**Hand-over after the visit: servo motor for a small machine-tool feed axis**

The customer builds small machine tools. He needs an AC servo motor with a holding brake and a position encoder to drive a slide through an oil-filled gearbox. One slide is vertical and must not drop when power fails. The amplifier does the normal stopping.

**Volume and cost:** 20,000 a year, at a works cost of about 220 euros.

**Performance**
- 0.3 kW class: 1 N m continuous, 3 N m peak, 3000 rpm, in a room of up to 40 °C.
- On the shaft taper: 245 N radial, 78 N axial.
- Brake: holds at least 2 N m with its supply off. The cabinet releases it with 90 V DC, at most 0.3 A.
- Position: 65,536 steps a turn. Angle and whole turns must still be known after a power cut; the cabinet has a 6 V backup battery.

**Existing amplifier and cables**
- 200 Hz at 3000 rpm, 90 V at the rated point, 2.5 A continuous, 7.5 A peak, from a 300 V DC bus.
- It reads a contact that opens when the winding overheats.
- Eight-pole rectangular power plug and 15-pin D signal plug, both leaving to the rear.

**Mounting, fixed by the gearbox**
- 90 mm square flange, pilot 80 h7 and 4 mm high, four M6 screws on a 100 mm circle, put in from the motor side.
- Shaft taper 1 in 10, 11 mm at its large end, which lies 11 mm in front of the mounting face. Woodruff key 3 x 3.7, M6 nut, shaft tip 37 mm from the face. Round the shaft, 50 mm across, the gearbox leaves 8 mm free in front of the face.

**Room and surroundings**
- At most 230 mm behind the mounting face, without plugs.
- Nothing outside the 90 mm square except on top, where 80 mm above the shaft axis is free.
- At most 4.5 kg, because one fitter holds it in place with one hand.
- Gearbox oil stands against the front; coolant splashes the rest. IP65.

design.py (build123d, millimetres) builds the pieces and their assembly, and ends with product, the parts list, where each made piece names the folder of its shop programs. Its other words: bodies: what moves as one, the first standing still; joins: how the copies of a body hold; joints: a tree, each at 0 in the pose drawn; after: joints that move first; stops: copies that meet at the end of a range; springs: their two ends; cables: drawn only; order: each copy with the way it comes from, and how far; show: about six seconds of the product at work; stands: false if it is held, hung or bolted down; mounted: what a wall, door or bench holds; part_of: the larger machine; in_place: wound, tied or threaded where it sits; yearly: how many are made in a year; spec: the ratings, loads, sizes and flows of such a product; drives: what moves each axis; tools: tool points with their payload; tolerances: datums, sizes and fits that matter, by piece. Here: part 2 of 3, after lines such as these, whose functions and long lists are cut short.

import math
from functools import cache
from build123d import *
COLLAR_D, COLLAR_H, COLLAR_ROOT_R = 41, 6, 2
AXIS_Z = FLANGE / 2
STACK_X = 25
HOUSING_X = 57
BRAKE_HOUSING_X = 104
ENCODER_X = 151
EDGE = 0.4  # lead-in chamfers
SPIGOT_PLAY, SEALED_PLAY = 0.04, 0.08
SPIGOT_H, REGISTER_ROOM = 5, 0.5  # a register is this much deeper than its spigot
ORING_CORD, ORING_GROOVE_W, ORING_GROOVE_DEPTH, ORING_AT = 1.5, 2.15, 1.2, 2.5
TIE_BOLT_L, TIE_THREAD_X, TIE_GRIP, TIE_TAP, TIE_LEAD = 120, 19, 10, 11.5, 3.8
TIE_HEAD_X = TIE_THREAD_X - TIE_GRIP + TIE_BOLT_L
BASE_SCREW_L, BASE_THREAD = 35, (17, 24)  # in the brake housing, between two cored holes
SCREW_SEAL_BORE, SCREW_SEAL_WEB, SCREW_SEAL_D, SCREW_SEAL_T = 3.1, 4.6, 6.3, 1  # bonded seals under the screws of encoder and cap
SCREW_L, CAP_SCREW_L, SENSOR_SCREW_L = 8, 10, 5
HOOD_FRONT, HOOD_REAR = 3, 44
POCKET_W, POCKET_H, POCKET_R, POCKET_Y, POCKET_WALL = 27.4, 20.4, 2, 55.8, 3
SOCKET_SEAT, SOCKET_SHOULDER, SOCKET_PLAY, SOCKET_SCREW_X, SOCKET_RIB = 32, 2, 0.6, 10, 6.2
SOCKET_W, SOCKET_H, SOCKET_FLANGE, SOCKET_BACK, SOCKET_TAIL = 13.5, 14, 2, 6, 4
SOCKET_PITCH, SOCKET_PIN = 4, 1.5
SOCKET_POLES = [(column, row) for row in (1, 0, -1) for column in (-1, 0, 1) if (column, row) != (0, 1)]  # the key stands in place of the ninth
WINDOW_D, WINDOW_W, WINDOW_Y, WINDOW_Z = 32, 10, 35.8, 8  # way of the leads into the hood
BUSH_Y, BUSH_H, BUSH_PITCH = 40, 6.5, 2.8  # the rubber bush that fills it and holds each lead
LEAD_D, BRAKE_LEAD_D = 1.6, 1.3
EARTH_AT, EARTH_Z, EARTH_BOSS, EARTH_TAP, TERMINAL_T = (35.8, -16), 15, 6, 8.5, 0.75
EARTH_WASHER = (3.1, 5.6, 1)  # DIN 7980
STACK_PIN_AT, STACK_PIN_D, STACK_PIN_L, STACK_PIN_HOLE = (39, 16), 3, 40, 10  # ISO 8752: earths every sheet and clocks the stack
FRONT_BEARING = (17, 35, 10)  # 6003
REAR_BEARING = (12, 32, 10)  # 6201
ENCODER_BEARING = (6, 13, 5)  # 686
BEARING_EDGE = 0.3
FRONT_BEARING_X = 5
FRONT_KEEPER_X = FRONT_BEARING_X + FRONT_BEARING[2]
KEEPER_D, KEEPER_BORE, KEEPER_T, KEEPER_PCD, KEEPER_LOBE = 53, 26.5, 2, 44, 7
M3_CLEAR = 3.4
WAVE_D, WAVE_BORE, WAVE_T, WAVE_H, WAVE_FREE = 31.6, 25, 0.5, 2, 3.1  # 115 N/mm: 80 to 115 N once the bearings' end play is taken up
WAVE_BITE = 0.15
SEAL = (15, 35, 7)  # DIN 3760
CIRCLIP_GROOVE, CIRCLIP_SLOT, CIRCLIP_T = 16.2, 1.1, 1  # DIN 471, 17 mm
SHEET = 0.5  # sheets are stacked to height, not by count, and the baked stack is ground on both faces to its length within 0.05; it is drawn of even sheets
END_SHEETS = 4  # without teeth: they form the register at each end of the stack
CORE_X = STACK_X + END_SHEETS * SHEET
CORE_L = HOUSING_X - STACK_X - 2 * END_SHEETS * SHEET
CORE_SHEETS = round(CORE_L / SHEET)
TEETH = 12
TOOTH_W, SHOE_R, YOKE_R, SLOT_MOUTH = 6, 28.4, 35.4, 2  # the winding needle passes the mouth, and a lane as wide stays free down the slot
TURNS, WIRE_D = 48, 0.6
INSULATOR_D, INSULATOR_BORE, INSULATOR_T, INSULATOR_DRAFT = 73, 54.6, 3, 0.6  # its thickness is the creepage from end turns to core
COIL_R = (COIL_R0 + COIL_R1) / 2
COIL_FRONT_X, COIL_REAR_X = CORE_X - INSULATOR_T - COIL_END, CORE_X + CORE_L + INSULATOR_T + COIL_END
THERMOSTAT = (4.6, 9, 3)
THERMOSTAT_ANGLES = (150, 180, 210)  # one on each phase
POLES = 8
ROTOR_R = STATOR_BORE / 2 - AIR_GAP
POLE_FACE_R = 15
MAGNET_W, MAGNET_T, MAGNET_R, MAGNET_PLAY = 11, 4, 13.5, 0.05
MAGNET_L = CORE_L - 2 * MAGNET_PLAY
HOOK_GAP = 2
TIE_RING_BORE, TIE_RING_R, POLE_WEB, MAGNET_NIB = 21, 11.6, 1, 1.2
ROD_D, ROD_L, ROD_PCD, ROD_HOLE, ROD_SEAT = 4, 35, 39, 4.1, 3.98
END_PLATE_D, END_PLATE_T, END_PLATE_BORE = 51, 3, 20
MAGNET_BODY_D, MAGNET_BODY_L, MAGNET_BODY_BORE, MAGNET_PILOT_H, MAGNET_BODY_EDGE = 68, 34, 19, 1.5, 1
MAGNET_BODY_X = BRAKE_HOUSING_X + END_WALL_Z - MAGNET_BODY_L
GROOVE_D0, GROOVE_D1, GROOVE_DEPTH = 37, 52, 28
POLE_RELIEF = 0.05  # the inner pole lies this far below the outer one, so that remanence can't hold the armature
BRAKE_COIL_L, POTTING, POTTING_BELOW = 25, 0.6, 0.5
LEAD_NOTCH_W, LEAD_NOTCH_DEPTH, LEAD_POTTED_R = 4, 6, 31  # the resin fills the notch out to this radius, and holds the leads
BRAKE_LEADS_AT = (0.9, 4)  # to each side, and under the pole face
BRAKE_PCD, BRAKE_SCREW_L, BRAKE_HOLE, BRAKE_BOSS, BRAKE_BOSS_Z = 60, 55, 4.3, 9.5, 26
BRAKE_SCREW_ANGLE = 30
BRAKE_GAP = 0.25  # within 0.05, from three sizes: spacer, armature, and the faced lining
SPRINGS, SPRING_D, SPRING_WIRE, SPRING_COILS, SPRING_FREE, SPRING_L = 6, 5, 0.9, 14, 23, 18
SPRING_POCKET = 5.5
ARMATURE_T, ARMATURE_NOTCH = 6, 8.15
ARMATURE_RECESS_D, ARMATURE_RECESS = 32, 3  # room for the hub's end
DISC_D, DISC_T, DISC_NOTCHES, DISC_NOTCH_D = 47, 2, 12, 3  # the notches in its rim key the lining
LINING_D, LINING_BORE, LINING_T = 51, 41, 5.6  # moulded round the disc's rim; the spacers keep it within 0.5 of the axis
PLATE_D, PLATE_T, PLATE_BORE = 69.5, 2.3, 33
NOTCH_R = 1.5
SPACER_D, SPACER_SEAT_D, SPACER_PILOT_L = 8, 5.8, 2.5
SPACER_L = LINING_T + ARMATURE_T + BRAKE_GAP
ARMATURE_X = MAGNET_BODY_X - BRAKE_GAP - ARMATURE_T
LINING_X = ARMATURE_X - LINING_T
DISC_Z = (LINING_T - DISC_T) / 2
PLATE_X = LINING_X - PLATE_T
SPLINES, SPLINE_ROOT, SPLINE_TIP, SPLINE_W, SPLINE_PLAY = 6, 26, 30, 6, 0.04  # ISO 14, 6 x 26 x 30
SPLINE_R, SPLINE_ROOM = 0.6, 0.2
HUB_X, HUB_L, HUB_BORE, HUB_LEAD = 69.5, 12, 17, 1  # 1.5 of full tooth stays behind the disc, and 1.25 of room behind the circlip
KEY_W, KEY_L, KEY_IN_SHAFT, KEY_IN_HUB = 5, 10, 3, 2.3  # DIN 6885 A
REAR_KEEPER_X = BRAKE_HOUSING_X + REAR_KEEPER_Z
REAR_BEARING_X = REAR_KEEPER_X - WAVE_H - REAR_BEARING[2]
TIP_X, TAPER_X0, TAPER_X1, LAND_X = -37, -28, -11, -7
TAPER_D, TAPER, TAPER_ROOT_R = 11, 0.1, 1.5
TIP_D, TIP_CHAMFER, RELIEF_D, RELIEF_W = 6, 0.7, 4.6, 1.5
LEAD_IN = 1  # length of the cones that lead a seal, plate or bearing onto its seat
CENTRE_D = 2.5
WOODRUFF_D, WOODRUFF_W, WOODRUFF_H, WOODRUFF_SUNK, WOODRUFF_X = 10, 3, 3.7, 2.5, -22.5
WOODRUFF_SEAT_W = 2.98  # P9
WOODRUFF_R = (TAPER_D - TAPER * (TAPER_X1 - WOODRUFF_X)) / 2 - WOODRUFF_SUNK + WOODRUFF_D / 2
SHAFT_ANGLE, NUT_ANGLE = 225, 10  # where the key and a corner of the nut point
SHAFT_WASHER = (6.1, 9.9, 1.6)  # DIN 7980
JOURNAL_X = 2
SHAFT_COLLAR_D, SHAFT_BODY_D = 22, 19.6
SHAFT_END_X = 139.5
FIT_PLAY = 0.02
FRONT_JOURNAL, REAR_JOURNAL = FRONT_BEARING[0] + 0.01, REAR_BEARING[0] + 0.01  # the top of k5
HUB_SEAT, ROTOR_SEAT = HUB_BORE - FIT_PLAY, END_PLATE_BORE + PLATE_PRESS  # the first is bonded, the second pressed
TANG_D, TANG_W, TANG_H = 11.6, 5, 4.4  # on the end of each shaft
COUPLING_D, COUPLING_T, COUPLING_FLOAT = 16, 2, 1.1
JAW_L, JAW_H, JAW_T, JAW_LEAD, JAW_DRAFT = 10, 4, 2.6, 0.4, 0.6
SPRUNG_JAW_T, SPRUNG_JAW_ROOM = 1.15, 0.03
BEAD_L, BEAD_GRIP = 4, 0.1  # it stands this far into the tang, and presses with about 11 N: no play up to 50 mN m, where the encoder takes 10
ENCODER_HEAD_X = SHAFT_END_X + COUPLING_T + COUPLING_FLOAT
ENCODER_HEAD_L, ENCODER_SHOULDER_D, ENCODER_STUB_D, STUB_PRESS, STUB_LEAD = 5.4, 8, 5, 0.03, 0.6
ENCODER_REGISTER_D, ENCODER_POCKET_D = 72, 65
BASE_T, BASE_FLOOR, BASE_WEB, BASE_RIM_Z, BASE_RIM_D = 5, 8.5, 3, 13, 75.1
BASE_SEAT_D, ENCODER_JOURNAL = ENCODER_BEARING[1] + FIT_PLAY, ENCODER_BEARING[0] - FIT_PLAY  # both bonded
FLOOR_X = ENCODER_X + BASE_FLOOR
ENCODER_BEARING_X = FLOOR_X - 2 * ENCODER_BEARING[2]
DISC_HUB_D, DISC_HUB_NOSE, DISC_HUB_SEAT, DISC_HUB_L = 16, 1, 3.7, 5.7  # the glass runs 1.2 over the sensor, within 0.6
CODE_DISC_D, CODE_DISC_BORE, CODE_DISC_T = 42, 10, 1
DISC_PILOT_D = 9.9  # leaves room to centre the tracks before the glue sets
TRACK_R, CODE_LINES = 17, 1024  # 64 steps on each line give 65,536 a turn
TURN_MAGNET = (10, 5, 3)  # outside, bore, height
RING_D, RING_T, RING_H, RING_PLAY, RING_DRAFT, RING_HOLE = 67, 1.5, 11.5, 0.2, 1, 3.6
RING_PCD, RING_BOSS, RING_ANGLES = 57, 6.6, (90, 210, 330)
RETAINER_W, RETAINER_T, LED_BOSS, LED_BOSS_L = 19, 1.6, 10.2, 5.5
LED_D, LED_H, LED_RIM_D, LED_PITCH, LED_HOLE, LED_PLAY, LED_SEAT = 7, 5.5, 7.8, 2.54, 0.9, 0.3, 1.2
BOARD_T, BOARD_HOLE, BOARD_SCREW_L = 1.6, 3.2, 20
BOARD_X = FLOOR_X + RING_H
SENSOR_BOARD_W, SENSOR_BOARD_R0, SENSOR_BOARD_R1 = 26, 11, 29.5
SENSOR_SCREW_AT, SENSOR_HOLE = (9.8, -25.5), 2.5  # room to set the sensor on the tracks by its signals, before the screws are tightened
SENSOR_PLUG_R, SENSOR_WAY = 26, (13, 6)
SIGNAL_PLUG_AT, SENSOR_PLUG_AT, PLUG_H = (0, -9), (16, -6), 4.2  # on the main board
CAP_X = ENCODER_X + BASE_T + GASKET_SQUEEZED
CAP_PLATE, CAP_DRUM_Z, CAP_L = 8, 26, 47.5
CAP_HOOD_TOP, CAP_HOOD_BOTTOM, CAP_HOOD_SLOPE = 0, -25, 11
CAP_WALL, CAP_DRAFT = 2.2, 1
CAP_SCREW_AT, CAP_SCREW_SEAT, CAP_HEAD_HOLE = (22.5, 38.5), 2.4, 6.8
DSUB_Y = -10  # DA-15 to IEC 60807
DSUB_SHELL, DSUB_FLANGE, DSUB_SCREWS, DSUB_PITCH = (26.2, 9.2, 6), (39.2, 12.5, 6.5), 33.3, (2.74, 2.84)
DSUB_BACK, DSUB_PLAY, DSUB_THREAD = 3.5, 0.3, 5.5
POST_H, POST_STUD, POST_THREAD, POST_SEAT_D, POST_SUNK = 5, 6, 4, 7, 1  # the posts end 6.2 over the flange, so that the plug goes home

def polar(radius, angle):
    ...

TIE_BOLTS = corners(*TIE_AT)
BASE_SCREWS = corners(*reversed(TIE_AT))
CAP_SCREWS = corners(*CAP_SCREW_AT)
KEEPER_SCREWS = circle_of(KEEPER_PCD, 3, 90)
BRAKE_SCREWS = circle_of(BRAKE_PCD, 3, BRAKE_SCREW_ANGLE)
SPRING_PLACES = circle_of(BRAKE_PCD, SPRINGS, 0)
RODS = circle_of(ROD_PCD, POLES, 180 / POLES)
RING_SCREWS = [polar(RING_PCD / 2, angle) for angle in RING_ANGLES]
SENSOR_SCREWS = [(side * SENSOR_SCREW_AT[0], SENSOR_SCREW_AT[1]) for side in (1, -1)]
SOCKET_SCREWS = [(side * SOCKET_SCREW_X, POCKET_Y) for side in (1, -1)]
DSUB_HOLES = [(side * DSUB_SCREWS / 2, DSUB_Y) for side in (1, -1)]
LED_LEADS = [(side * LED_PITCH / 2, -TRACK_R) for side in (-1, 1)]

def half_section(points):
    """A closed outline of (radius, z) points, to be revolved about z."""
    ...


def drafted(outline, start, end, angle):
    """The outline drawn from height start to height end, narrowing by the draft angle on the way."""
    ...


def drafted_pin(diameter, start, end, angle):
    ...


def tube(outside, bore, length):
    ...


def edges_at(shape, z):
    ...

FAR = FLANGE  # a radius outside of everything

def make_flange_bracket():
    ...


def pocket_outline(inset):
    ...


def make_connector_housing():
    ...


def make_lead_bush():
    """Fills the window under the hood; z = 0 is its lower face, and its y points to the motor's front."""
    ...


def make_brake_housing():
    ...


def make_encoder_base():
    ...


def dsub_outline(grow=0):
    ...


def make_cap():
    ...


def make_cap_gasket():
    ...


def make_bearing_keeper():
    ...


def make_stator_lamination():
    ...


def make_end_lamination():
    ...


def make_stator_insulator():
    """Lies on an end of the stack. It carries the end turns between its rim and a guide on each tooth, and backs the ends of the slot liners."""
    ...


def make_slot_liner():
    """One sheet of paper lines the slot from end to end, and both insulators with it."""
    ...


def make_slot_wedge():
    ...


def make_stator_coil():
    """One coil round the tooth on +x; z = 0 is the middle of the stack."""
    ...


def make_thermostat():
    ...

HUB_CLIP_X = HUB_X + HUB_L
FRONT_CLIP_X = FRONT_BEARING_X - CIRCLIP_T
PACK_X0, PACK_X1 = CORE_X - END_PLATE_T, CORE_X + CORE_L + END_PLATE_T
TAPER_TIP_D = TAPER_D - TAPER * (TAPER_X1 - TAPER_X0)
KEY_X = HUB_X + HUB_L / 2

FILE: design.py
# The shaft's outline as (diameter, x), from the tip to the rear end; z of the piece is x of the motor
SHAFT_FRONT = [
    (TIP_D - 2 * TIP_CHAMFER, TIP_X), (TIP_D, TIP_X + TIP_CHAMFER), (TIP_D, TAPER_X0),
    (TAPER_TIP_D, TAPER_X0), (TAPER_D, TAPER_X1), (TAPER_D, LAND_X),
    (SEAL[0] - 2 * EDGE, LAND_X), (SEAL[0], LAND_X + LEAD_IN), (SEAL[0], JOURNAL_X),
    (FRONT_JOURNAL - 2 * EDGE, JOURNAL_X), (FRONT_JOURNAL, JOURNAL_X + EDGE), (FRONT_JOURNAL, FRONT_KEEPER_X),
    (SHAFT_COLLAR_D - 2 * EDGE, FRONT_KEEPER_X), (SHAFT_COLLAR_D, FRONT_KEEPER_X + EDGE),
]
SHAFT_REAR = [
    (SHAFT_COLLAR_D, PACK_X0), (ROTOR_SEAT, PACK_X0), (ROTOR_SEAT, PACK_X1 + EDGE),
    (SHAFT_BODY_D, PACK_X1 + EDGE + LEAD_IN), (SHAFT_BODY_D, HUB_X),
    (HUB_SEAT, HUB_X), (HUB_SEAT, REAR_BEARING_X - EDGE), (HUB_SEAT - 2 * EDGE, REAR_BEARING_X),
    (REAR_JOURNAL, REAR_BEARING_X), (REAR_JOURNAL, REAR_BEARING_X + REAR_BEARING[2]),
    (TANG_D, REAR_BEARING_X + REAR_BEARING[2] + LEAD_IN), (TANG_D, SHAFT_END_X),
]
# (root diameter, x, width) of the thread's relief and the two circlip grooves
SHAFT_GROOVES = [(RELIEF_D, TAPER_X0 - RELIEF_W, RELIEF_W), (CIRCLIP_GROOVE, FRONT_BEARING_X - CIRCLIP_SLOT, CIRCLIP_SLOT), (CIRCLIP_GROOVE, HUB_CLIP_X, CIRCLIP_SLOT)]
CENTRE_DEPTH = CENTRE_D / 2 / math.tan(math.radians(30))


@cache
def make_shaft():
    with BuildPart() as shaft:
        outline = [(d / 2, x) for d, x in SHAFT_FRONT + SHAFT_REAR]
        revolve(half_section([(0, TIP_X + CENTRE_DEPTH), (CENTRE_D / 2, TIP_X), *outline, (CENTRE_D / 2, SHAFT_END_X), (0, SHAFT_END_X - CENTRE_DEPTH)]), Axis.Z)
        fillet(min(edges_at(shaft.part, LAND_X), key=lambda edge: edge.radius), TAPER_ROOT_R)
        for root, x, width in SHAFT_GROOVES:
            revolve(half_section([(root / 2, x), (SHAFT_COLLAR_D, x), (SHAFT_COLLAR_D, x + width), (root / 2, x + width)]), Axis.Z, mode=Mode.SUBTRACT)
        with BuildSketch(Plane.XZ):
            with Locations((WOODRUFF_R, WOODRUFF_X)):
                Circle(WOODRUFF_D / 2)
        extrude(amount=WOODRUFF_SEAT_W / 2, both=True, mode=Mode.SUBTRACT)
        with BuildSketch(Plane.ZX.offset(HUB_BORE / 2 - KEY_IN_SHAFT)):
            with Locations((KEY_X, 0)):
                SlotOverall(KEY_L, KEY_W)
        extrude(amount=KEY_W, mode=Mode.SUBTRACT)
        with Locations((0, 0, SHAFT_END_X)), GridLocations(0, TANG_W + TANG_D, 1, 2):
            Box(2 * TANG_D, TANG_D, 2 * TANG_H, mode=Mode.SUBTRACT)
    return shaft.part


def pole_outline():
    """Eight bulged pole faces, which meet over the magnets."""
    half = math.pi / POLES
    centre = ROTOR_R - POLE_FACE_R
    valley = centre * math.cos(half) + math.sqrt(POLE_FACE_R**2 - (centre * math.sin(half)) ** 2)
    with BuildSketch(mode=Mode.PRIVATE) as poles:
        with BuildLine():
            for k in range(POLES):
                ThreePointArc(polar(valley, 360 * k / POLES), polar(ROTOR_R, 360 * (k + 0.5) / POLES), polar(valley, 360 * (k + 1) / POLES))
        make_face()
    return poles.sketch


def magnet_slot_outline():
    """The slot of the magnet on +x: open between two hooks, and widened inside to thin webs that keep the flux in the poles."""
    with BuildSketch(mode=Mode.PRIVATE) as slot:
        Circle(MAGNET_R)
        Polygon((0, 0), polar(FAR, -180 / POLES), polar(FAR, 180 / POLES), align=None, mode=Mode.INTERSECT)
        with PolarLocations(0, POLES, 180 / POLES):
            Rectangle(FAR, POLE_WEB, mode=Mode.SUBTRACT)
        with Locations((TIE_RING_R, 0)):
            Rectangle(MAGNET_R + MAGNET_W + MAGNET_PLAY - TIE_RING_R, MAGNET_T + 2 * MAGNET_PLAY, align=(Align.MIN, Align.CENTER))
            Rectangle(ROTOR_R + 1 - TIE_RING_R, HOOK_GAP, align=(Align.MIN, Align.CENTER))
        Circle(TIE_RING_R, mode=Mode.SUBTRACT)
        Rectangle(2 * (MAGNET_R - MAGNET_PLAY), MAGNET_NIB, mode=Mode.SUBTRACT)
    return slot.sketch


def make_rotor_lamination():
    with BuildPart() as lamination:
        with BuildSketch():
            add(pole_outline())
            Circle(TIE_RING_BORE / 2, mode=Mode.SUBTRACT)
            with PolarLocations(0, POLES):
                add(magnet_slot_outline(), mode=Mode.SUBTRACT)
            with Locations(RODS):
                Circle(ROD_HOLE / 2, mode=Mode.SUBTRACT)
        extrude(amount=SHEET)
    return lamination.part


def make_rotor_end_plate():
    with BuildPart() as plate:
        with BuildSketch():
            Circle(END_PLATE_D / 2)
            Circle(END_PLATE_BORE / 2, mode=Mode.SUBTRACT)
            with Locations(RODS):
                Circle(ROD_SEAT / 2, mode=Mode.SUBTRACT)
        extrude(amount=END_PLATE_T)
    return plate.part


def make_rotor_magnet():
    with BuildPart() as magnet:
        Box(MAGNET_W, MAGNET_T, MAGNET_L, align=(Align.MIN, Align.CENTER, Align.MIN))
        chamfer(magnet.edges().filter_by(Axis.Z), 0.2)
    return magnet.part


# ======== Brake

MAGNET_PILOT_D = REAR_BEARING[1] - SPIGOT_PLAY
SPRING_POCKET_DEPTH = SPRING_L - BRAKE_GAP
# The magnet body's back as (radius, z), from the pilot's end outward
MAGNET_BODY_BACK = [
    (MAGNET_PILOT_D / 2 - EDGE, MAGNET_BODY_L + MAGNET_PILOT_H), (MAGNET_PILOT_D / 2, MAGNET_BODY_L + MAGNET_PILOT_H - EDGE), (MAGNET_PILOT_D / 2, MAGNET_BODY_L),
    (MAGNET_BODY_D / 2 - MAGNET_BODY_EDGE, MAGNET_BODY_L), (MAGNET_BODY_D / 2, MAGNET_BODY_L - MAGNET_BODY_EDGE),
]


def lead_notch(reach, top):
    """The way of the coil's leads through the outer pole, from the groove out to reach."""
    start = (GROOVE_D0 + GROOVE_D1) / 4
    return Solid.make_box(LEAD_NOTCH_W, reach - start, LEAD_NOTCH_DEPTH - top, Plane((-LEAD_NOTCH_W / 2, start, top)))


def make_brake_magnet_body():
    bore = MAGNET_BODY_BORE / 2
    groove = [(GROOVE_D1 / 2, 0), (GROOVE_D1 / 2, GROOVE_DEPTH), (GROOVE_D0 / 2, GROOVE_DEPTH), (GROOVE_D0 / 2, POLE_RELIEF)]
    with BuildPart() as body:
        revolve(half_section([(bore, POLE_RELIEF), (bore, MAGNET_BODY_L + MAGNET_PILOT_H), *MAGNET_BODY_BACK, (MAGNET_BODY_D / 2, 0), *groove]), Axis.Z)
        with Locations(BRAKE_SCREWS):
            Hole(BRAKE_HOLE / 2)
            Hole(SPACER_SEAT_D / 2, SPACER_PILOT_L + REGISTER_ROOM)
        with Locations(SPRING_PLACES):
            Hole(SPRING_POCKET / 2, SPRING_POCKET_DEPTH)
        add(lead_notch(MAGNET_BODY_D, -1), mode=Mode.SUBTRACT)
    return body.part


def brake_coil_section():
    """It lies in resin on all sides."""
    inner, outer, bed = GROOVE_D0 / 2 + POTTING, GROOVE_D1 / 2 - POTTING, GROOVE_DEPTH - POTTING
    return half_section([(inner, bed - BRAKE_COIL_L), (outer, bed - BRAKE_COIL_L), (outer, bed), (inner, bed)])


def make_brake_coil():
    with BuildPart() as coil:
        revolve(brake_coil_section(), Axis.Z)
    return coil.part


def make_brake_potting():
    with BuildPart() as potting:
        revolve(half_section([(GROOVE_D0 / 2, POTTING_BELOW), (GROOVE_D1 / 2, POTTING_BELOW), (GROOVE_D1 / 2, GROOVE_DEPTH), (GROOVE_D0 / 2, GROOVE_DEPTH)]), Axis.Z)
        add(lead_notch(LEAD_POTTED_R, POTTING_BELOW))
        revolve(brake_coil_section(), Axis.Z, mode=Mode.SUBTRACT)
        with BuildSketch(Plane.ZX.offset(LEAD_POTTED_R)):  # the leads are cast in
            with Locations([(BRAKE_LEADS_AT[1], side * BRAKE_LEADS_AT[0]) for side in (1, -1)]):
                Circle(BRAKE_LEAD_D / 2)
        extrude(amount=(GROOVE_D0 + GROOVE_D1) / 4 - LEAD_POTTED_R, mode=Mode.SUBTRACT)
    return potting.part


def make_brake_spring():
    return tube(SPRING_D, SPRING_D - 2 * SPRING_WIRE, SPRING_L)


# The spacer's outside as (radius, z), from its foot on the plate to the pilot that seats in the magnet body
SPACER_PILOT_R, SPACER_END = (SPACER_SEAT_D - SPIGOT_PLAY) / 2, SPACER_L + SPACER_PILOT_L
SPACER = [(SPACER_D / 2, 0), (SPACER_D / 2, SPACER_L), (SPACER_PILOT_R, SPACER_L), (SPACER_PILOT_R, SPACER_END - EDGE), (SPACER_PILOT_R - EDGE / 2, SPACER_END)]


def make_brake_spacer():
    with BuildPart() as spacer:
        revolve(half_section([(BRAKE_HOLE / 2, 0), *SPACER, (BRAKE_HOLE / 2, SPACER_END)]), Axis.Z)
    return spacer.part


def armature_outline():
    """Its three notches slide on the spacers."""
    with BuildSketch(mode=Mode.PRIVATE) as armature:
        Circle(MAGNET_BODY_D / 2)
        with PolarLocations((BRAKE_PCD + ARMATURE_NOTCH) / 2, 3, BRAKE_SCREW_ANGLE):
            SlotCenterToCenter(ARMATURE_NOTCH, ARMATURE_NOTCH, mode=Mode.SUBTRACT)
        fillet([v for v in armature.vertices() if math.hypot(v.X, v.Y) > MAGNET_BODY_D / 2 - 0.01 and abs(v.Y) > 0.01], NOTCH_R)
    return armature.sketch


def make_brake_armature():
    with BuildPart() as armature:
        extrude(armature_outline(), amount=ARMATURE_T)
        Hole(MAGNET_BODY_BORE / 2)
        Hole(ARMATURE_RECESS_D / 2, ARMATURE_RECESS)
    return armature.part


def make_brake_plate():
    with BuildPart() as plate:
        add(tube(PLATE_D, PLATE_BORE, PLATE_T))
        with Locations(BRAKE_SCREWS):
            Hole(BRAKE_HOLE / 2)
    return plate.part


def spline_outline(play=0, room=0):
    """play: on each flank; room: at tips and roots."""
    with BuildSketch(mode=Mode.PRIVATE) as spline:
        with PolarLocations(SPLINE_ROOT / 2, SPLINES, 90):
            Rectangle(SPLINE_TIP / 2, SPLINE_W + 2 * play)
        Circle(SPLINE_TIP / 2 + room, mode=Mode.INTERSECT)
        Circle(SPLINE_ROOT / 2 + room)
        fillet([v for v in spline.vertices() if abs(v.Y) > 1e-6], SPLINE_R)
    return spline.sketch


def brake_disc_outline():
    with BuildSketch(mode=Mode.PRIVATE) as disc:
        Circle(DISC_D / 2)
        with PolarLocations(DISC_D / 2, DISC_NOTCHES, 180 / DISC_NOTCHES):
            Circle(DISC_NOTCH_D / 2, mode=Mode.SUBTRACT)
        fillet([v for v in disc.vertices() if math.hypot(v.X, v.Y) > DISC_D / 2 - 0.01 and abs(v.Y) > 0.01], SPLINE_R)
    return disc.sketch


def make_brake_disc():
    with BuildPart() as disc:
        extrude(brake_disc_outline(), amount=DISC_T)
        extrude(spline_outline(SPLINE_PLAY, SPLINE_ROOM), amount=DISC_T, mode=Mode.SUBTRACT)
    return disc.part


def make_brake_lining(stock=0):
    """stock: what each face has over its size as moulded."""
    with BuildPart() as lining:
        with Locations((0, 0, -stock)):
            add(tube(LINING_D, LINING_BORE, LINING_T + 2 * stock))
        extrude(Pos(0, 0, DISC_Z) * brake_disc_outline(), amount=DISC_T, mode=Mode.SUBTRACT)
    return lining.part


def hub_bore_outline(diameter):
    with BuildSketch(mode=Mode.PRIVATE) as bore:
        Circle(diameter / 2)
        with Locations((0, HUB_BORE / 2 + KEY_IN_HUB)):
            RectangleRounded(KEY_W + 2 * FIT_PLAY, KEY_W, 0.25, align=(Align.CENTER, Align.MAX))
    return bore.sketch


# The lead-in that finds the friction disc, as (radius, z)
HUB_LEAD_IN = [(SPLINE_TIP / 2 - HUB_LEAD, HUB_L), (SPLINE_TIP / 2, HUB_L - HUB_LEAD)]


def make_brake_hub():
    with BuildPart() as hub:
        extrude(spline_outline(), amount=HUB_L)
        revolve(half_section([*HUB_LEAD_IN, (SPLINE_TIP / 2, HUB_L)]), Axis.Z, mode=Mode.SUBTRACT)
        extrude(hub_bore_outline(HUB_BORE), amount=HUB_L, mode=Mode.SUBTRACT)
    return hub.part


# ======== Encoder


def coupling_jaws():
    """A stiff jaw, and a thin one whose bead presses the tang against it; they stand on z = 0."""
    flank, back, crest = TANG_W / 2, TANG_W / 2 + SPRUNG_JAW_ROOM, TANG_W / 2 - BEAD_GRIP
    stiff, sprung = [Pos(x) * Face.make_rect(thick, JAW_L) for x, thick in ((flank + JAW_T / 2, JAW_T), (-back - SPRUNG_JAW_T / 2, SPRUNG_JAW_T))]
    with BuildPart(mode=Mode.PRIVATE) as jaws:
        add(drafted(stiff, 0, JAW_H, JAW_DRAFT))
        chamfer(jaws.edges().group_by(Axis.Z)[-1].sort_by(Axis.X)[0], JAW_LEAD)
        add(drafted(sprung, 0, JAW_H, JAW_DRAFT))
        with BuildSketch(Plane.XZ):
            root = -back - JAW_LEAD / 2
            Polygon((root, JAW_H - 4 * JAW_LEAD), (-crest, JAW_H - 2 * JAW_LEAD), (-crest, JAW_H - JAW_LEAD), (root, JAW_H), align=None)
        extrude(amount=BEAD_L / 2, both=True)
    return jaws.part


@cache
def make_coupling():
    """Cross-slot coupling: a disc with a pair of jaws on each side, the two at right angles. They grip the tangs without play, and slide along them."""
    with BuildPart() as coupling:
        add(drafted_pin(COUPLING_D, 0, COUPLING_T, 1))
        with Locations(Location((0, 0, 0), (180, 0, 90)), (0, 0, COUPLING_T)):
            add(coupling_jaws())
    return coupling.part


# The encoder shaft's outline as (diameter, z), from its tang over the stub for the disc hub to the pin for the magnet
ENCODER_SEAT_Z, ENCODER_STUB_Z = ENCODER_BEARING_X - ENCODER_HEAD_X, FLOOR_X - ENCODER_HEAD_X - 0.2
ENCODER_PIN_Z, ENCODER_PIN_D = FLOOR_X - ENCODER_HEAD_X + DISC_HUB_L, TURN_MAGNET[1] - 2 * STUB_PRESS
ENCODER_SHAFT_L = ENCODER_PIN_Z + TURN_MAGNET[2]
ENCODER_SHAFT = [
    (TANG_D, 0), (TANG_D, ENCODER_HEAD_L), (ENCODER_SHOULDER_D, ENCODER_HEAD_L), (ENCODER_SHOULDER_D, ENCODER_SEAT_Z),
    (ENCODER_JOURNAL, ENCODER_SEAT_Z), (ENCODER_JOURNAL, ENCODER_STUB_Z - STUB_LEAD),
    (ENCODER_STUB_D + STUB_PRESS, ENCODER_STUB_Z), (ENCODER_STUB_D + STUB_PRESS, ENCODER_PIN_Z - STUB_LEAD),
    (ENCODER_PIN_D, ENCODER_PIN_Z), (ENCODER_PIN_D, ENCODER_SHAFT_L - EDGE), (ENCODER_PIN_D - 2 * EDGE, ENCODER_SHAFT_L),
]


def make_encoder_shaft():
    with BuildPart() as shaft:
        revolve(half_section([(0, 0), *[(d / 2, z) for d, z in ENCODER_SHAFT], (0, ENCODER_SHAFT_L)]), Axis.Z)
        with GridLocations(TANG_W + TANG_D, 0, 2, 1):
            Box(TANG_D, 2 * TANG_D, 2 * TANG_H, mode=Mode.SUBTRACT)
    return shaft.part


# The disc hub's outline as (diameter, z): the nose on the bearing, the flange, the pilot for the glass
DISC_HUB = [
    (ENCODER_SHOULDER_D, 0), (ENCODER_SHOULDER_D, DISC_HUB_NOSE), (DISC_HUB_D, DISC_HUB_NOSE), (DISC_HUB_D, DISC_HUB_SEAT),
    (DISC_PILOT_D, DISC_HUB_SEAT), (DISC_PILOT_D, DISC_HUB_L - EDGE), (DISC_PILOT_D - 2 * EDGE, DISC_HUB_L),
]


def make_disc_hub():
    with BuildPart() as hub:
        revolve(half_section([(ENCODER_STUB_D / 2, 0), *[(d / 2, z) for d, z in DISC_HUB], (ENCODER_STUB_D / 2, DISC_HUB_L)]), Axis.Z)
    return hub.part


def make_code_disc():
    return tube(CODE_DISC_D, CODE_DISC_BORE, CODE_DISC_T)


def make_turn_magnet():
    return tube(*TURN_MAGNET)


@cache
def make_dust_ring():
    """Keeps dust off the disc, carries the main board, and holds the emitter over the code tracks."""
    inner = RING_D / 2 - RING_T
    with BuildSketch(mode=Mode.PRIVATE) as retainer:
        with Locations((0, -TRACK_R + LED_BOSS / 2 + 1)):
            RectangleRounded(RETAINER_W, inner + RING_T / 2 - TRACK_R + LED_BOSS / 2, 0.5, align=(Align.CENTER, Align.MAX))
    with BuildSketch(mode=Mode.PRIVATE) as way:
        with Locations((0, -SENSOR_PLUG_R)):
            RectangleRounded(*SENSOR_WAY, 1)
    with BuildPart() as ring:
        add(drafted_pin(RING_D, RING_H, 0, RING_DRAFT / 2))
        add(drafted_pin(2 * inner, 0, RING_H, RING_DRAFT), mode=Mode.SUBTRACT)
        for angle in RING_ANGLES:
            with BuildSketch(mode=Mode.PRIVATE) as boss:
                with Locations(polar(RING_PCD / 2, angle)):
                    Circle(RING_BOSS / 2)
                with Locations(polar(RING_PCD / 2 + 2, angle)):
                    Rectangle(4, RING_BOSS / 2, rotation=angle)
            add(drafted(boss.sketch, RING_H, 0, RING_DRAFT))
        add(drafted(retainer.sketch, RING_H, RING_H - RETAINER_T, RING_DRAFT))
        add(drafted(way.sketch, RING_H - RETAINER_T, RING_H, RING_DRAFT), mode=Mode.SUBTRACT)
        with Locations((0, -TRACK_R)):
            add(drafted_pin(LED_BOSS, RING_H, RING_H - LED_BOSS_L, RING_DRAFT))
            add(drafted_pin(LED_D + LED_PLAY, RING_H, RING_H - LED_BOSS_L, RING_DRAFT), mode=Mode.SUBTRACT)
            add(drafted_pin(LED_RIM_D + LED_PLAY, RING_H, RING_H - LED_SEAT, RING_DRAFT), mode=Mode.SUBTRACT)
        with Locations(RING_SCREWS):
            add(drafted_pin(RING_HOLE, 0, RING_H, RING_DRAFT / 2), mode=Mode.SUBTRACT)
    return ring.part


def main_board_outline():
    with BuildSketch(mode=Mode.PRIVATE) as board:
        Circle(RING_D / 2)
        with Locations((0, -RING_D / 2)):
            Rectangle(SENSOR_WAY[0], RING_D - 2 * SENSOR_PLUG_R + SENSOR_WAY[1], mode=Mode.SUBTRACT)
        fillet([v for v in board.vertices() if v.X < RING_D / 4], 1)
    return board.sketch


def make_main_board():
    with BuildPart() as board:
        extrude(main_board_outline(), amount=BOARD_T)
        with Locations(RING_SCREWS):
            Hole(BOARD_HOLE / 2)
        with Locations(LED_LEADS):
            Hole(LED_HOLE / 2)
    return board.part


def sensor_board_outline():
    with BuildSketch(mode=Mode.PRIVATE) as board:
        with Locations((0, -SENSOR_BOARD_R0)):
            RectangleRounded(SENSOR_BOARD_W, SENSOR_BOARD_R1 - SENSOR_BOARD_R0, 2, align=(Align.CENTER, Align.MAX))
    return board.sketch


def make_sensor_board():
    with BuildPart() as board:
        extrude(sensor_board_outline(), amount=BOARD_T)
        with Locations(SENSOR_SCREWS):
            Hole(SENSOR_HOLE / 2)
    return board.part


# ======== Standard parts, to their catalogue sizes

SCREW_HEADS = {2: (3.8, 1.5), 3: (5.5, 2.5), 4: (7, 3), 5: (8.5, 4)}  # ISO 4762: diameter, key


def cap_screw(size, length):
    head, key = SCREW_HEADS[size]
    r, point = size / 2, 0.12 * size
    with BuildPart() as screw:
        revolve(half_section([(0, -length), (r - point, -length), (r, point - length), (r, 0), (head / 2, 0), (head / 2, 0.9 * size), (head / 2 - 0.1 * size, size), (0, size)]), Axis.Z)
        with BuildSketch(Plane.XY.offset(size)):
            RegularPolygon(key / 2, 6, major_radius=False)
        extrude(amount=-0.55 * size, mode=Mode.SUBTRACT)
    return screw.part


def make_shaft_nut():
    across, height = 10, 5.2  # ISO 4032 M6
    with BuildPart() as nut:
        with BuildSketch():
            RegularPolygon(across / 2, 6, major_radius=False)
        extrude(amount=height)
        revolve(half_section([(TIP_D / 2, 0), (across / 2, 0), (across / 2 + 1, 0.8), (across / 2 + 1, height - 0.8), (across / 2, height), (TIP_D / 2, height)]), Axis.Z, mode=Mode.INTERSECT)
    return nut.part


def spring_washer(bore, outside, thick):
    with BuildPart() as washer:
        add(tube(outside, bore, thick))
        with Locations(Location((outside / 2, 0, thick / 2), (30, 0, 0))):  # the slanting split
            Box(outside / 2 + 0.5, 0.3, 4 * thick, mode=Mode.SUBTRACT)
    return washer.part


def make_stack_pin():
    wall, slot = 0.6, 0.36  # ISO 8752, as fitted
    with BuildPart() as pin:
        add(tube(STACK_PIN_D, STACK_PIN_D - 2 * wall, STACK_PIN_L))
        chamfer(pin.edges().filter_by(GeomType.CIRCLE).group_by(SortBy.RADIUS)[-1], wall / 2)
        Box(STACK_PIN_D, slot, STACK_PIN_L, align=(Align.MAX, Align.CENTER, Align.MIN), mode=Mode.SUBTRACT)
    return pin.part


def make_woodruff_key():
    with BuildPart() as key:
        with BuildSketch(Plane.XZ):
            Circle(WOODRUFF_D / 2)
            with Locations((WOODRUFF_H - WOODRUFF_D / 2, 0)):
                Rectangle(WOODRUFF_D, WOODRUFF_D, align=(Align.MIN, Align.CENTER), mode=Mode.SUBTRACT)
        extrude(amount=WOODRUFF_W / 2, both=True)
    return key.part


def make_parallel_key():
    with BuildPart() as key:
        with BuildSketch():
            SlotOverall(KEY_L, KEY_W)
        extrude(amount=KEY_W)
        ends = key.edges().group_by(Axis.Z)
        chamfer(ends[0] + ends[-1], 0.3)
    return key.part


def make_rotor_rod():
    with BuildPart() as rod:
        Cylinder(ROD_D / 2, ROD_L, align=(Align.CENTER, Align.CENTER, Align.MIN))
        chamfer(rod.edges().filter_by(GeomType.CIRCLE), 0.4)
    return rod.part


def bearing_sizes(bore, outside):
    """The radii of the balls' circle and of a ball, and the depth of a ring under its lands."""
    return (bore + outside) / 4, 0.14 * (outside - bore), 0.15 * (outside - bore)


def bearing_inner(bore, outside, width):
    pitch, ball, depth = bearing_sizes(bore, outside)
    with BuildPart() as ring:
        add(tube(bore + 2 * depth, bore, width))
        chamfer(ring.edges().filter_by(GeomType.CIRCLE).group_by(SortBy.RADIUS)[0], BEARING_EDGE)
        with Locations((0, 0, width / 2)):
            Torus(pitch, ball + FIT_PLAY, mode=Mode.SUBTRACT)
    return ring.part


def bearing_outer(bore, outside, width):
    pitch, ball, depth = bearing_sizes(bore, outside)
    seal = width / 16
    with BuildPart() as ring:
        add(tube(outside, outside - 2 * depth, width))
        chamfer(ring.edges().filter_by(GeomType.CIRCLE).group_by(SortBy.RADIUS)[-1], BEARING_EDGE)
        with Locations((0, 0, seal / 2), (0, 0, width - 1.5 * seal)):
            add(tube(outside - depth, bore + 2 * depth + seal / 2, seal))
        with Locations((0, 0, width / 2)):
            Torus(pitch, ball)
    return ring.part


def make_wave_washer():
    wave = (WAVE_H - WAVE_T) / 2 + WAVE_BITE
    rims = [Edge.make_spline([(*polar(d / 2, a), wave + wave * math.cos(math.radians(3 * a))) for a in range(0, 360, 10)], periodic=True) for d in (WAVE_BORE, WAVE_D)]
    with BuildPart() as washer:
        extrude(Face.make_surface_from_curves(*rims), amount=WAVE_T, dir=(0, 0, 1))
    return washer.part


def make_circlip():
    lug, back, hole, lug_w, gap = 3.8, 2.3, 1.7, 3.4, 3.3  # DIN 471, 17 mm
    inner, across = CIRCLIP_GROOVE / 2, (gap + lug_w) / 2
    with BuildPart() as ring:
        with BuildSketch() as flat:
            with Locations((0, 0.2 * back)):
                Circle(inner + 0.8 * back)
            with Locations((-across, -0.6 * inner), (across, -0.6 * inner)):
                Rectangle(lug_w, inner + lug, align=(Align.CENTER, Align.MAX))
            Circle(inner + lug, mode=Mode.INTERSECT)
            Circle(inner, mode=Mode.SUBTRACT)
            Rectangle(gap, inner + 2 * lug, align=(Align.CENTER, Align.MAX), mode=Mode.SUBTRACT)
            fillet(flat.vertices(), 0.15 * back)
            down = math.sqrt((inner + lug - hole) ** 2 - across**2)
            with Locations((-across, -down), (across, -down)):
                Circle(hole / 2, mode=Mode.SUBTRACT)
        extrude(amount=CIRCLIP_T)
    return ring.part


def make_shaft_seal():
    """The closed face lies on z = 0; the open side, with the garter spring, faces the gearbox's oil."""
    r, room, w = SEAL[0] / 2, (SEAL[1] - SEAL[0]) / 2, SEAL[2]
    ring = [(0.93, 0), (1, 0.1), (1, 0.9), (0.95, 1), (0.8, 1), (0.76, 0.95), (0.76, 0.28)]
    lip = [(0.3, 0.28), (0.25, 0.42), (0.3, 0.56), (0.3, 0.76), (0.36, 0.8), (0.36, 0.88), (0.3, 0.95), (0.23, 0.95), (0, 0.72), (0.205, 0.28), (0.22, 0)]
    with BuildPart() as seal:
        with BuildSketch(Plane.XZ):
            Polygon(*reversed([(r + a * room, b * w) for a, b in ring] + [(r + a * w, b * w) for a, b in lip]), align=None)
            with Locations((r + 0.34 * w, 0.66 * w)):
                Circle(0.07 * w)
        revolve(axis=Axis.Z)
    return seal.part


def make_screw_seal_ring():
    return tube(SCREW_SEAL_D, SCREW_SEAL_WEB, SCREW_SEAL_T)


def make_screw_seal_lip():
    """The rubber inside the steel ring; it stands proud of both faces until the screw is tight."""
    bore, web, proud = SCREW_SEAL_BORE / 2, SCREW_SEAL_WEB / 2, 0.15
    low = [(bore, 0.3 * SCREW_SEAL_T), (bore + 0.25, -proud), (bore + 0.45, -proud), (web, 0)]
    with BuildPart() as lip:
        revolve(half_section([*low, *[(r, SCREW_SEAL_T - z) for r, z in reversed(low)]]), Axis.Z)
    return lip.part


def make_o_ring():
    with BuildPart() as ring:
        Torus((ENCODER_REGISTER_D - ORING_CORD) / 2, ORING_CORD / 2)
    return ring.part


def make_emitter():
    """LED in a can behind its lens: the rim lies on z = 0, the leads point to -z."""
    with BuildPart() as led:
        Cylinder(LED_RIM_D / 2, 1, align=(Align.CENTER, Align.CENTER, Align.MIN))
        Cylinder(LED_D / 2, LED_H, align=(Align.CENTER, Align.CENTER, Align.MIN))
        fillet(led.edges().sort_by(Axis.Z)[-1], LED_D / 4)
        with GridLocations(LED_PITCH, 0, 2, 1):
            Box(0.5, 0.5, 4, align=(Align.CENTER, Align.CENTER, Align.MAX))
    return led.part


def make_earth_terminal():
    """M3 crimp ring; the wire leaves along +x."""
    ring, thick, barrel = 5.7, TERMINAL_T, 3.3
    with BuildPart() as terminal:
        with BuildSketch():
            Circle(ring / 2)
            Rectangle(4.8, 0.85 * barrel, align=(Align.MIN, Align.CENTER))
            Circle(3.2 / 2, mode=Mode.SUBTRACT)
        extrude(amount=thick)
        with BuildSketch(Plane.YZ.offset(4.2)):
            with Locations((0, barrel / 2)):
                Circle(barrel / 2)
                Circle(barrel / 2 - thick, mode=Mode.SUBTRACT)
        extrude(amount=4.8)
    return terminal.part


def make_power_socket():
    """Eight poles in a keyed shroud; the flange with its seal lies on z = 0, the crimp tails point to -z."""
    shroud = HOOD_REAR - SOCKET_SEAT - 0.5
    with BuildPart() as socket:
        with BuildSketch():
            add(pocket_outline(SOCKET_PLAY))
            with GridLocations(2 * SOCKET_SCREW_X, 0, 2, 1):
                Circle(M3_CLEAR / 2, mode=Mode.SUBTRACT)
        extrude(amount=SOCKET_FLANGE)
        with BuildSketch(Plane.XY.offset(-SOCKET_BACK)):
            RectangleRounded(SOCKET_W - 1, SOCKET_H, 1)
        extrude(amount=SOCKET_BACK)
        with BuildSketch():
            RectangleRounded(SOCKET_W, SOCKET_H, 1)
        extrude(amount=shroud)
        with BuildSketch(Plane.XY.offset(SOCKET_FLANGE)):
            RectangleRounded(SOCKET_W - 2, SOCKET_H - 2, 0.5)
            with Locations((0, SOCKET_H / 2 - 1)):
                Rectangle(1.5, 2, mode=Mode.SUBTRACT)
        extrude(amount=shroud, mode=Mode.SUBTRACT)
        with BuildSketch(Plane.XY.offset(-SOCKET_BACK - SOCKET_TAIL)):
            with Locations([(column * SOCKET_PITCH, row * SOCKET_PITCH) for column, row in SOCKET_POLES]):
                Circle(SOCKET_PIN / 2)
        extrude(amount=SOCKET_BACK + SOCKET_TAIL + shroud - 2)
    return socket.part

def make_signal_socket():
    """Sealed 15-pin D connector: the flange's face lies on z = 0, the shell points to +z."""
    with BuildPart() as socket:
        with BuildSketch():
            RectangleRounded(*DSUB_FLANGE[:2], 1)
        extrude(amount=-DSUB_FLANGE[2])
        with GridLocations(DSUB_SCREWS, 0, 2, 1):
            Hole(3 / 2, DSUB_THREAD)
        extrude(Pos(0, 0, -DSUB_FLANGE[2]) * dsub_outline(), amount=-DSUB_BACK)
        extrude(dsub_outline(), amount=DSUB_SHELL[2])
        extrude(dsub_outline(-0.5), amount=DSUB_SHELL[2], mode=Mode.SUBTRACT)
        with BuildSketch():
            for count, side in ((8, 1), (7, -1)):
                with Locations((0, side * DSUB_PITCH[1] / 2)), GridLocations(DSUB_PITCH[0], 0, count, 1):
                    Circle(0.5)
        extrude(amount=DSUB_SHELL[2] - 1)
    return socket.part


def make_jack_post():
    """M3 hexagon post; its stud points to -z."""
    with BuildPart() as post:
        with BuildSketch():
            RegularPolygon(5.5 / 2, 6, major_radius=False, rotation=30)
        extrude(amount=POST_H)
        Cylinder(3 / 2, POST_STUD, align=(Align.CENTER, Align.CENTER, Align.MAX))
        with Locations((0, 0, POST_H)):
            Hole(3 / 2, POST_THREAD)
    return post.part


# ======== Assembly


def station(x, at=(0, 0), turn=0, flip=False):
    """A place on the motor's axis, or beside it; a flipped piece has its z toward the front."""
    return Pos(x, 0, AXIS_Z) * Plane.YZ.location * Pos(*at) * Rot(0, 0, turn) * Rot(180 if flip else 0, 0, 0)


def on_shaft(x, at=(0, 0), turn=0):
    return station(x, turn=SHAFT_ANGLE) * Pos(*at) * Rot(0, 0, turn)


SOCKET_X, BUSH_X = HOUSING_X + SOCKET_SEAT, HOUSING_X + WINDOW_Z + WINDOW_W / 2
EARTH_X = HOUSING_X + EARTH_Z
DSUB_X, POST_X = CAP_X + CAP_L - CAP_WALL, CAP_X + CAP_L - POST_SUNK
END_SHEET_XS = [x + k * SHEET for x in (STACK_X, CORE_X + CORE_L) for k in range(END_SHEETS)]
CORE_SHEET_XS = [CORE_X + k * SHEET for k in range(CORE_SHEETS)]
TOOTH_ANGLES = [360 * k / TEETH for k in range(TEETH)]
SCREW_SEALS = [(ENCODER_X + BASE_T, at) for at in BASE_SCREWS] + [(CAP_X + CAP_SCREW_SEAT, at) for at in CAP_SCREWS]

if __name__ == "__main__":
    end_sheet, stator_sheet, rotor_sheet = make_end_lamination(), make_stator_lamination(), make_rotor_lamination()
    coil, magnet, rod, end_plate = make_stator_coil(), make_rotor_magnet(), make_rotor_rod(), make_rotor_end_plate()
    liner, wedge, thermostat = make_slot_liner(), make_slot_wedge(), make_thermostat()
    keeper, circlip, spring, spacer = make_bearing_keeper(), make_circlip(), make_brake_spring(), make_brake_spacer()
    small_inner, small_outer, post = bearing_inner(*ENCODER_BEARING), bearing_outer(*ENCODER_BEARING), make_jack_post()
    tie_bolt, brake_screw, base_screw = cap_screw(5, TIE_BOLT_L), cap_screw(4, BRAKE_SCREW_L), cap_screw(3, BASE_SCREW_L)
    board_screw, screw, small_screw = cap_screw(3, BOARD_SCREW_L), cap_screw(3, SCREW_L), cap_screw(2, SENSOR_SCREW_L)
    seal_ring, seal_lip, long_screw = make_screw_seal_ring(), make_screw_seal_lip(), cap_screw(3, CAP_SCREW_L)
    assembly = Compound(children=[
        station(0) * make_flange_bracket(),  # Flange bracket-1
        station(SEAL[2] - COLLAR_H, flip=True) * make_shaft_seal(),  # Shaft seal-1
        station(FRONT_BEARING_X) * bearing_outer(*FRONT_BEARING),  # Front bearing outer ring-1
        station(FRONT_BEARING_X) * bearing_inner(*FRONT_BEARING),  # Front bearing inner ring-1
        *[station(x) * keeper for x in (FRONT_KEEPER_X, REAR_KEEPER_X)],  # Bearing keeper
        *[station(x + KEEPER_T, at) * screw for x in (FRONT_KEEPER_X, REAR_KEEPER_X) for at in KEEPER_SCREWS],  # Keeper screw
        *[station(x) * end_sheet for x in END_SHEET_XS],  # End lamination
        *[station(x) * stator_sheet for x in CORE_SHEET_XS],  # Stator lamination
        station(STACK_X, STACK_PIN_AT) * make_stack_pin(),  # Stack pin-1
        station(CORE_X, flip=True) * make_stator_insulator(),  # Stator insulator-1
        station(CORE_X + CORE_L) * make_stator_insulator(),  # Stator insulator-2
        *[station(CORE_X - INSULATOR_T, turn=angle) * liner for angle in TOOTH_ANGLES],  # Slot liner
        *[station(CORE_X + CORE_L / 2, turn=angle) * coil for angle in TOOTH_ANGLES],  # Stator coil
        *[station(CORE_X - INSULATOR_T, turn=angle) * wedge for angle in TOOTH_ANGLES],  # Slot wedge
        *[station(COIL_REAR_X, polar(COIL_R, angle), angle) * thermostat for angle in THERMOSTAT_ANGLES],  # Thermostat
        on_shaft(0) * make_shaft(),  # Shaft-1
        on_shaft(WOODRUFF_X, (WOODRUFF_R, 0)) * make_woodruff_key(),  # Woodruff key-1
        on_shaft(TAPER_X0 - SHAFT_WASHER[2]) * spring_washer(*SHAFT_WASHER),  # Spring washer-1
        station(TAPER_X0 - SHAFT_WASHER[2], turn=NUT_ANGLE, flip=True) * make_shaft_nut(),  # Shaft nut-1
        *[on_shaft(x) * circlip for x in (FRONT_CLIP_X, HUB_CLIP_X)],  # Circlip
        *[on_shaft(x) * end_plate for x in (PACK_X0, CORE_X + CORE_L)],  # Rotor end plate
        *[on_shaft(x) * rotor_sheet for x in CORE_SHEET_XS],  # Rotor lamination
        *[on_shaft(CORE_X + (CORE_L - ROD_L) / 2, at) * rod for at in RODS],  # Rotor rod
        *[on_shaft(CORE_X + MAGNET_PLAY, polar(MAGNET_R, 360 * k / POLES), 360 * k / POLES) * magnet for k in range(POLES)],  # Rotor magnet
        station(HOUSING_X) * make_connector_housing(),  # Connector housing-1
        station(BUSH_X, (0, BUSH_Y)) * Rot(-90, 0, 0) * make_lead_bush(),  # Lead bush-1
        station(SOCKET_X, (0, POCKET_Y)) * make_power_socket(),  # Power socket-1
        *[station(SOCKET_X + SOCKET_FLANGE, at) * screw for at in SOCKET_SCREWS],  # Socket screw
        station(EARTH_X, EARTH_AT, 90, flip=True) * make_earth_terminal(),  # Earth terminal-1
        station(EARTH_X - TERMINAL_T, EARTH_AT, flip=True) * spring_washer(*EARTH_WASHER),  # Earth washer-1
        station(EARTH_X - TERMINAL_T - EARTH_WASHER[2], EARTH_AT, flip=True) * screw,  # Earth screw-1
        station(BRAKE_HOUSING_X) * make_brake_housing(),  # Brake housing-1
        *[station(TIE_HEAD_X, at) * tie_bolt for at in TIE_BOLTS],  # Tie bolt
        station(MAGNET_BODY_X) * make_brake_magnet_body(),  # Brake magnet body-1
        station(MAGNET_BODY_X) * make_brake_coil(),  # Brake coil-1
        station(MAGNET_BODY_X) * make_brake_potting(),  # Brake potting-1
        *[station(ARMATURE_X + ARMATURE_T, at) * spring for at in SPRING_PLACES],  # Brake spring
        *[station(PLATE_X + PLATE_T, at) * spacer for at in BRAKE_SCREWS],  # Brake spacer
        station(ARMATURE_X) * make_brake_armature(),  # Brake armature-1
        on_shaft(LINING_X + DISC_Z) * make_brake_disc(),  # Brake disc-1
        on_shaft(LINING_X) * make_brake_lining(),  # Brake lining-1
        station(PLATE_X) * make_brake_plate(),  # Brake plate-1
        *[station(PLATE_X, at, flip=True) * brake_screw for at in BRAKE_SCREWS],  # Brake screw
        on_shaft(HUB_X) * make_brake_hub(),  # Brake hub-1
        on_shaft(KEY_X, (0, HUB_BORE / 2 - KEY_IN_SHAFT)) * Plane.ZX.location * make_parallel_key(),  # Hub key-1
        station(REAR_BEARING_X) * bearing_outer(*REAR_BEARING),  # Rear bearing outer ring-1
        station(REAR_BEARING_X) * bearing_inner(*REAR_BEARING),  # Rear bearing inner ring-1
        station(REAR_KEEPER_X - WAVE_H - WAVE_BITE) * make_wave_washer(),  # Wave washer-1
        on_shaft(SHAFT_END_X) * make_coupling(),  # Encoder coupling-1
        station(ENCODER_X) * make_encoder_base(),  # Encoder base-1
        station(ENCODER_X - ORING_AT) * make_o_ring(),  # Encoder O-ring-1
        *[station(x, at) * seal_ring for x, at in SCREW_SEALS],  # Screw seal ring
        *[station(x, at) * seal_lip for x, at in SCREW_SEALS],  # Screw seal lip
        *[station(ENCODER_X + BASE_T + SCREW_SEAL_T, at) * base_screw for at in BASE_SCREWS],  # Encoder screw
        *[station(ENCODER_BEARING_X + k * ENCODER_BEARING[2]) * small_outer for k in range(2)],  # Encoder bearing outer ring
        *[station(ENCODER_BEARING_X + k * ENCODER_BEARING[2]) * small_inner for k in range(2)],  # Encoder bearing inner ring
        on_shaft(ENCODER_HEAD_X) * make_encoder_shaft(),  # Encoder shaft-1
        on_shaft(FLOOR_X) * make_disc_hub(),  # Disc hub-1
        on_shaft(FLOOR_X + DISC_HUB_SEAT) * make_code_disc(),  # Code disc-1
        on_shaft(FLOOR_X + DISC_HUB_L) * make_turn_magnet(),  # Turn magnet-1
        station(FLOOR_X) * make_sensor_board(),  # Sensor board-1
        *[station(FLOOR_X + BOARD_T, at) * small_screw for at in SENSOR_SCREWS],  # Sensor screw
        station(FLOOR_X) * make_dust_ring(),  # Dust ring-1
        station(BOARD_X) * make_main_board(),  # Main board-1
        station(BOARD_X, (0, -TRACK_R), flip=True) * make_emitter(),  # Emitter-1
        *[station(BOARD_X + BOARD_T, at) * board_screw for at in RING_SCREWS],  # Board screw
        station(ENCODER_X + BASE_T) * make_cap_gasket(),  # Cap gasket-1
        station(CAP_X) * make_cap(),  # Cap-1
        *[station(CAP_X + CAP_SCREW_SEAT + SCREW_SEAL_T, at) * long_screw for at in CAP_SCREWS],  # Cap screw
        station(DSUB_X, (0, DSUB_Y)) * make_signal_socket(),  # Signal socket-1
        *[station(POST_X, at) * post for at in DSUB_HOLES],  # Jack post
    ])


# ======== Wiring

REARWARD, FORWARD, UP = (0, 0, 1), (0, 0, -1), (0, 1, 0)


def place(across, up, x):
    return [x, across, AXIS_Z + up]


def lead(diameter, colour, *points):
    """A wire through points (across, up, x); a fourth item gives its direction there, else its neighbours do."""
    through = []
    for k, point in enumerate(points):
        way = Vector(point[3]) if len(point) > 3 else Vector(points[k + 1][:3]) - Vector(points[k - 1][:3])
        way = way.normalized()
        through.append(["frame", place(*point[:3]), [way.Z, way.X, way.Y]])
    return {"d": diameter, "finish": colour, "through": through}


TAIL_X = SOCKET_X - SOCKET_BACK - SOCKET_TAIL
PLUG_X = BOARD_X + BOARD_T + PLUG_H
PHASE_TEETH = (60, 90, 120)  # the first coil of W, V and U; a phase has every third tooth


def into_hood(column, row):
    """The way up through the bush to a pole of the power socket: column and row from -1 to 1."""
    across, x = column * SOCKET_PITCH, BUSH_X - row * BUSH_PITCH
    return [(across, BUSH_Y, x, UP), (across, BUSH_Y + BUSH_H, x, UP), (across, POCKET_Y + row * SOCKET_PITCH, TAIL_X, REARWARD)]


def round_about(radius, angle, x, way=1):
    """A point of a wire that runs round the axis."""
    return *polar(radius, angle), x, (*polar(way, angle + 90), 0)


def coil_link(start, end, rise):
    """The sleeved winding wire from the coil at one angle to the coil at another, in front of the insulator's rim."""
    inset = min(25, (end - start) // 2)
    arc = [round_about(YOKE_R - 1.5, angle, COIL_FRONT_X - rise) for angle in range(start + inset, end - inset + 1, 20)]
    return lead(WIRE_D, "copper", (*polar(COIL_R, start + 3), COIL_FRONT_X, FORWARD), *arc, (*polar(COIL_R, end - 3), COIL_FRONT_X, REARWARD))


def thermostat_leads():
    """The three thermostats lie in series between the two upper poles. Their leads are laced to the end turns before the winding is varnished."""
    def end(angle, side, outward=0):
        at = Vector(COIL_R + outward, side * THERMOSTAT[1] / 2).rotate(Axis.Z, angle)
        return at.X, at.Y, COIL_REAR_X + THERMOSTAT[2] / 2, (*polar(1, angle - 90), 0)

    first, second, third = THERMOSTAT_ANGLES
    over = COIL_REAR_X + THERMOSTAT[2] + LEAD_D / 2 + 0.2
    ways = [
        [end(first, -1), round_about(COIL_R, first - 35, over - 1, -1), *into_hood(-1, 1)],
        [end(second, -1), end(first, 1)],
        [end(third, -1, 1), end(second, 1)],
        [end(third, -1, -1), *[round_about(COIL_R, angle, over, -1) for angle in range(second + 5, 90, -30)], *into_hood(1, 1)],
    ]
    return [lead(LEAD_D, "blue plastic", *way) for way in ways]


def earth_lead():
    x, radius = EARTH_X - 1.65, PLATE_D / 2 + 0.5
    along_wall = [round_about(radius, angle, x) for angle in (10, 35, 60)]
    return lead(LEAD_D, "green plastic", (EARTH_AT[0], EARTH_AT[1] + 9, x, UP), *along_wall, (7, radius - 2, x, (-1, 0, 0.1)), *into_hood(0, -1))


def brake_lead(column):
    """Out of the resin, and forward over the armature and the plate."""
    across, x, bend = column * BRAKE_LEADS_AT[0], MAGNET_BODY_X + BRAKE_LEADS_AT[1], (BUSH_Y - LEAD_POTTED_R) / 2
    return lead(
        BRAKE_LEAD_D, "yellow plastic",
        (across, GROOVE_D1 / 2 - POTTING, x, UP), (across, LEAD_POTTED_R, x, UP), (across, BUSH_Y - bend, x - bend, FORWARD),
        (column * SOCKET_PITCH, BUSH_Y - bend, BUSH_X + BUSH_PITCH + bend, FORWARD), *into_hood(column, -1),
    )


def signal_harness():
    """Lies in one loop in the cap's hood, so that it can be plugged in with the cap held aside."""
    high, low, side, x = CAP_HOOD_TOP - 4.5, CAP_HOOD_BOTTOM + 6, 20, CAP_X + CAP_DRUM_Z + 2.5
    middle, bend = (high + low) / 2, (high - low) / 2
    return lead(
        2.4, "grey plastic",
        (*SIGNAL_PLUG_AT, PLUG_X, REARWARD), (side / 2, high - 1.5, x - 1, (1, 0.3, 0.2)),
        (side, high, x, (1, 0, 0)), (side + bend, middle, x, (0, -1, 0)), (side, low, x, (-1, 0, 0)),
        (-side, low, x, (-1, 0, 0)), (-side - bend, middle, x, UP), (-side, high, x, (1, 0, 0)),
        (-side / 2, high - 2, x, (1, -0.4, 0)), (0, DSUB_Y, DSUB_X - DSUB_FLANGE[2] - DSUB_BACK, REARWARD),
    )


# ======== Product

# Motor: 12 slots and 8 poles, 192 turns and 1.1 ohm a phase. Hot, it gives 1 N m at 2.5 A and 80 V, and 3 N m at 7.5 A and 92 V, at 3000 rpm.
# At its rating it loses 48 W with the brake's coil; the body then stands 35 K over the room on its mount, and 50 K in free air. The encoder's parts bear 105 C or more.
# Brake: six springs press with 208 N; two faces at a radius of 23 hold 3.3 N m at the lining's friction of 0.35, and 2 N m down to 0.21. The braked shaft rocks by 0.6 degrees.
# At 120 C and 81 V its coil pulls 375 N across the widest new gap of 0.3, and 220 N with the gap worn to 0.5, where the springs press with 198 N.
# Encoder: the Gray code tells the line, and the sensor's sine and cosine, each the difference of two diode arrays, the place on it. The sensor holds the emitter's light steady.
# Two sensors over the turn magnet count whole turns, also on the battery. The angle to the rotor's magnets is stored at the final test.
REAR, FRONT = [1, 0, 0], [-1, 0, 0]


def copies(name, first, last=None):
    return [f"{name}-{k}" for k in (range(1, first + 1) if last is None else range(first, last + 1))]


def put(names, way, travel):
    return {"put": [names] if isinstance(names, str) else names, "from": way, "travel": travel}


def stacked(names, travel):
    return [put(name, REAR, travel) for name in names]


def bonded(names):
    return [[a, b, "glue"] for a, b in zip(names, names[1:])]


def fit(diameter, z, size, position=None):
    return {"at": [*polar(diameter / 2, 45), z], "size": size, **({"position": position} if position else {})}


def face(radius, z, within, angle=0):
    return {"at": [*polar(radius, angle), z], "place": within}


def drawing(datums, *features):
    return {"general": "ISO 2768-mK", "datums": datums, "features": list(features)}


def made(material, finish, **words):
    return {"material": material, "finish": finish, **words}
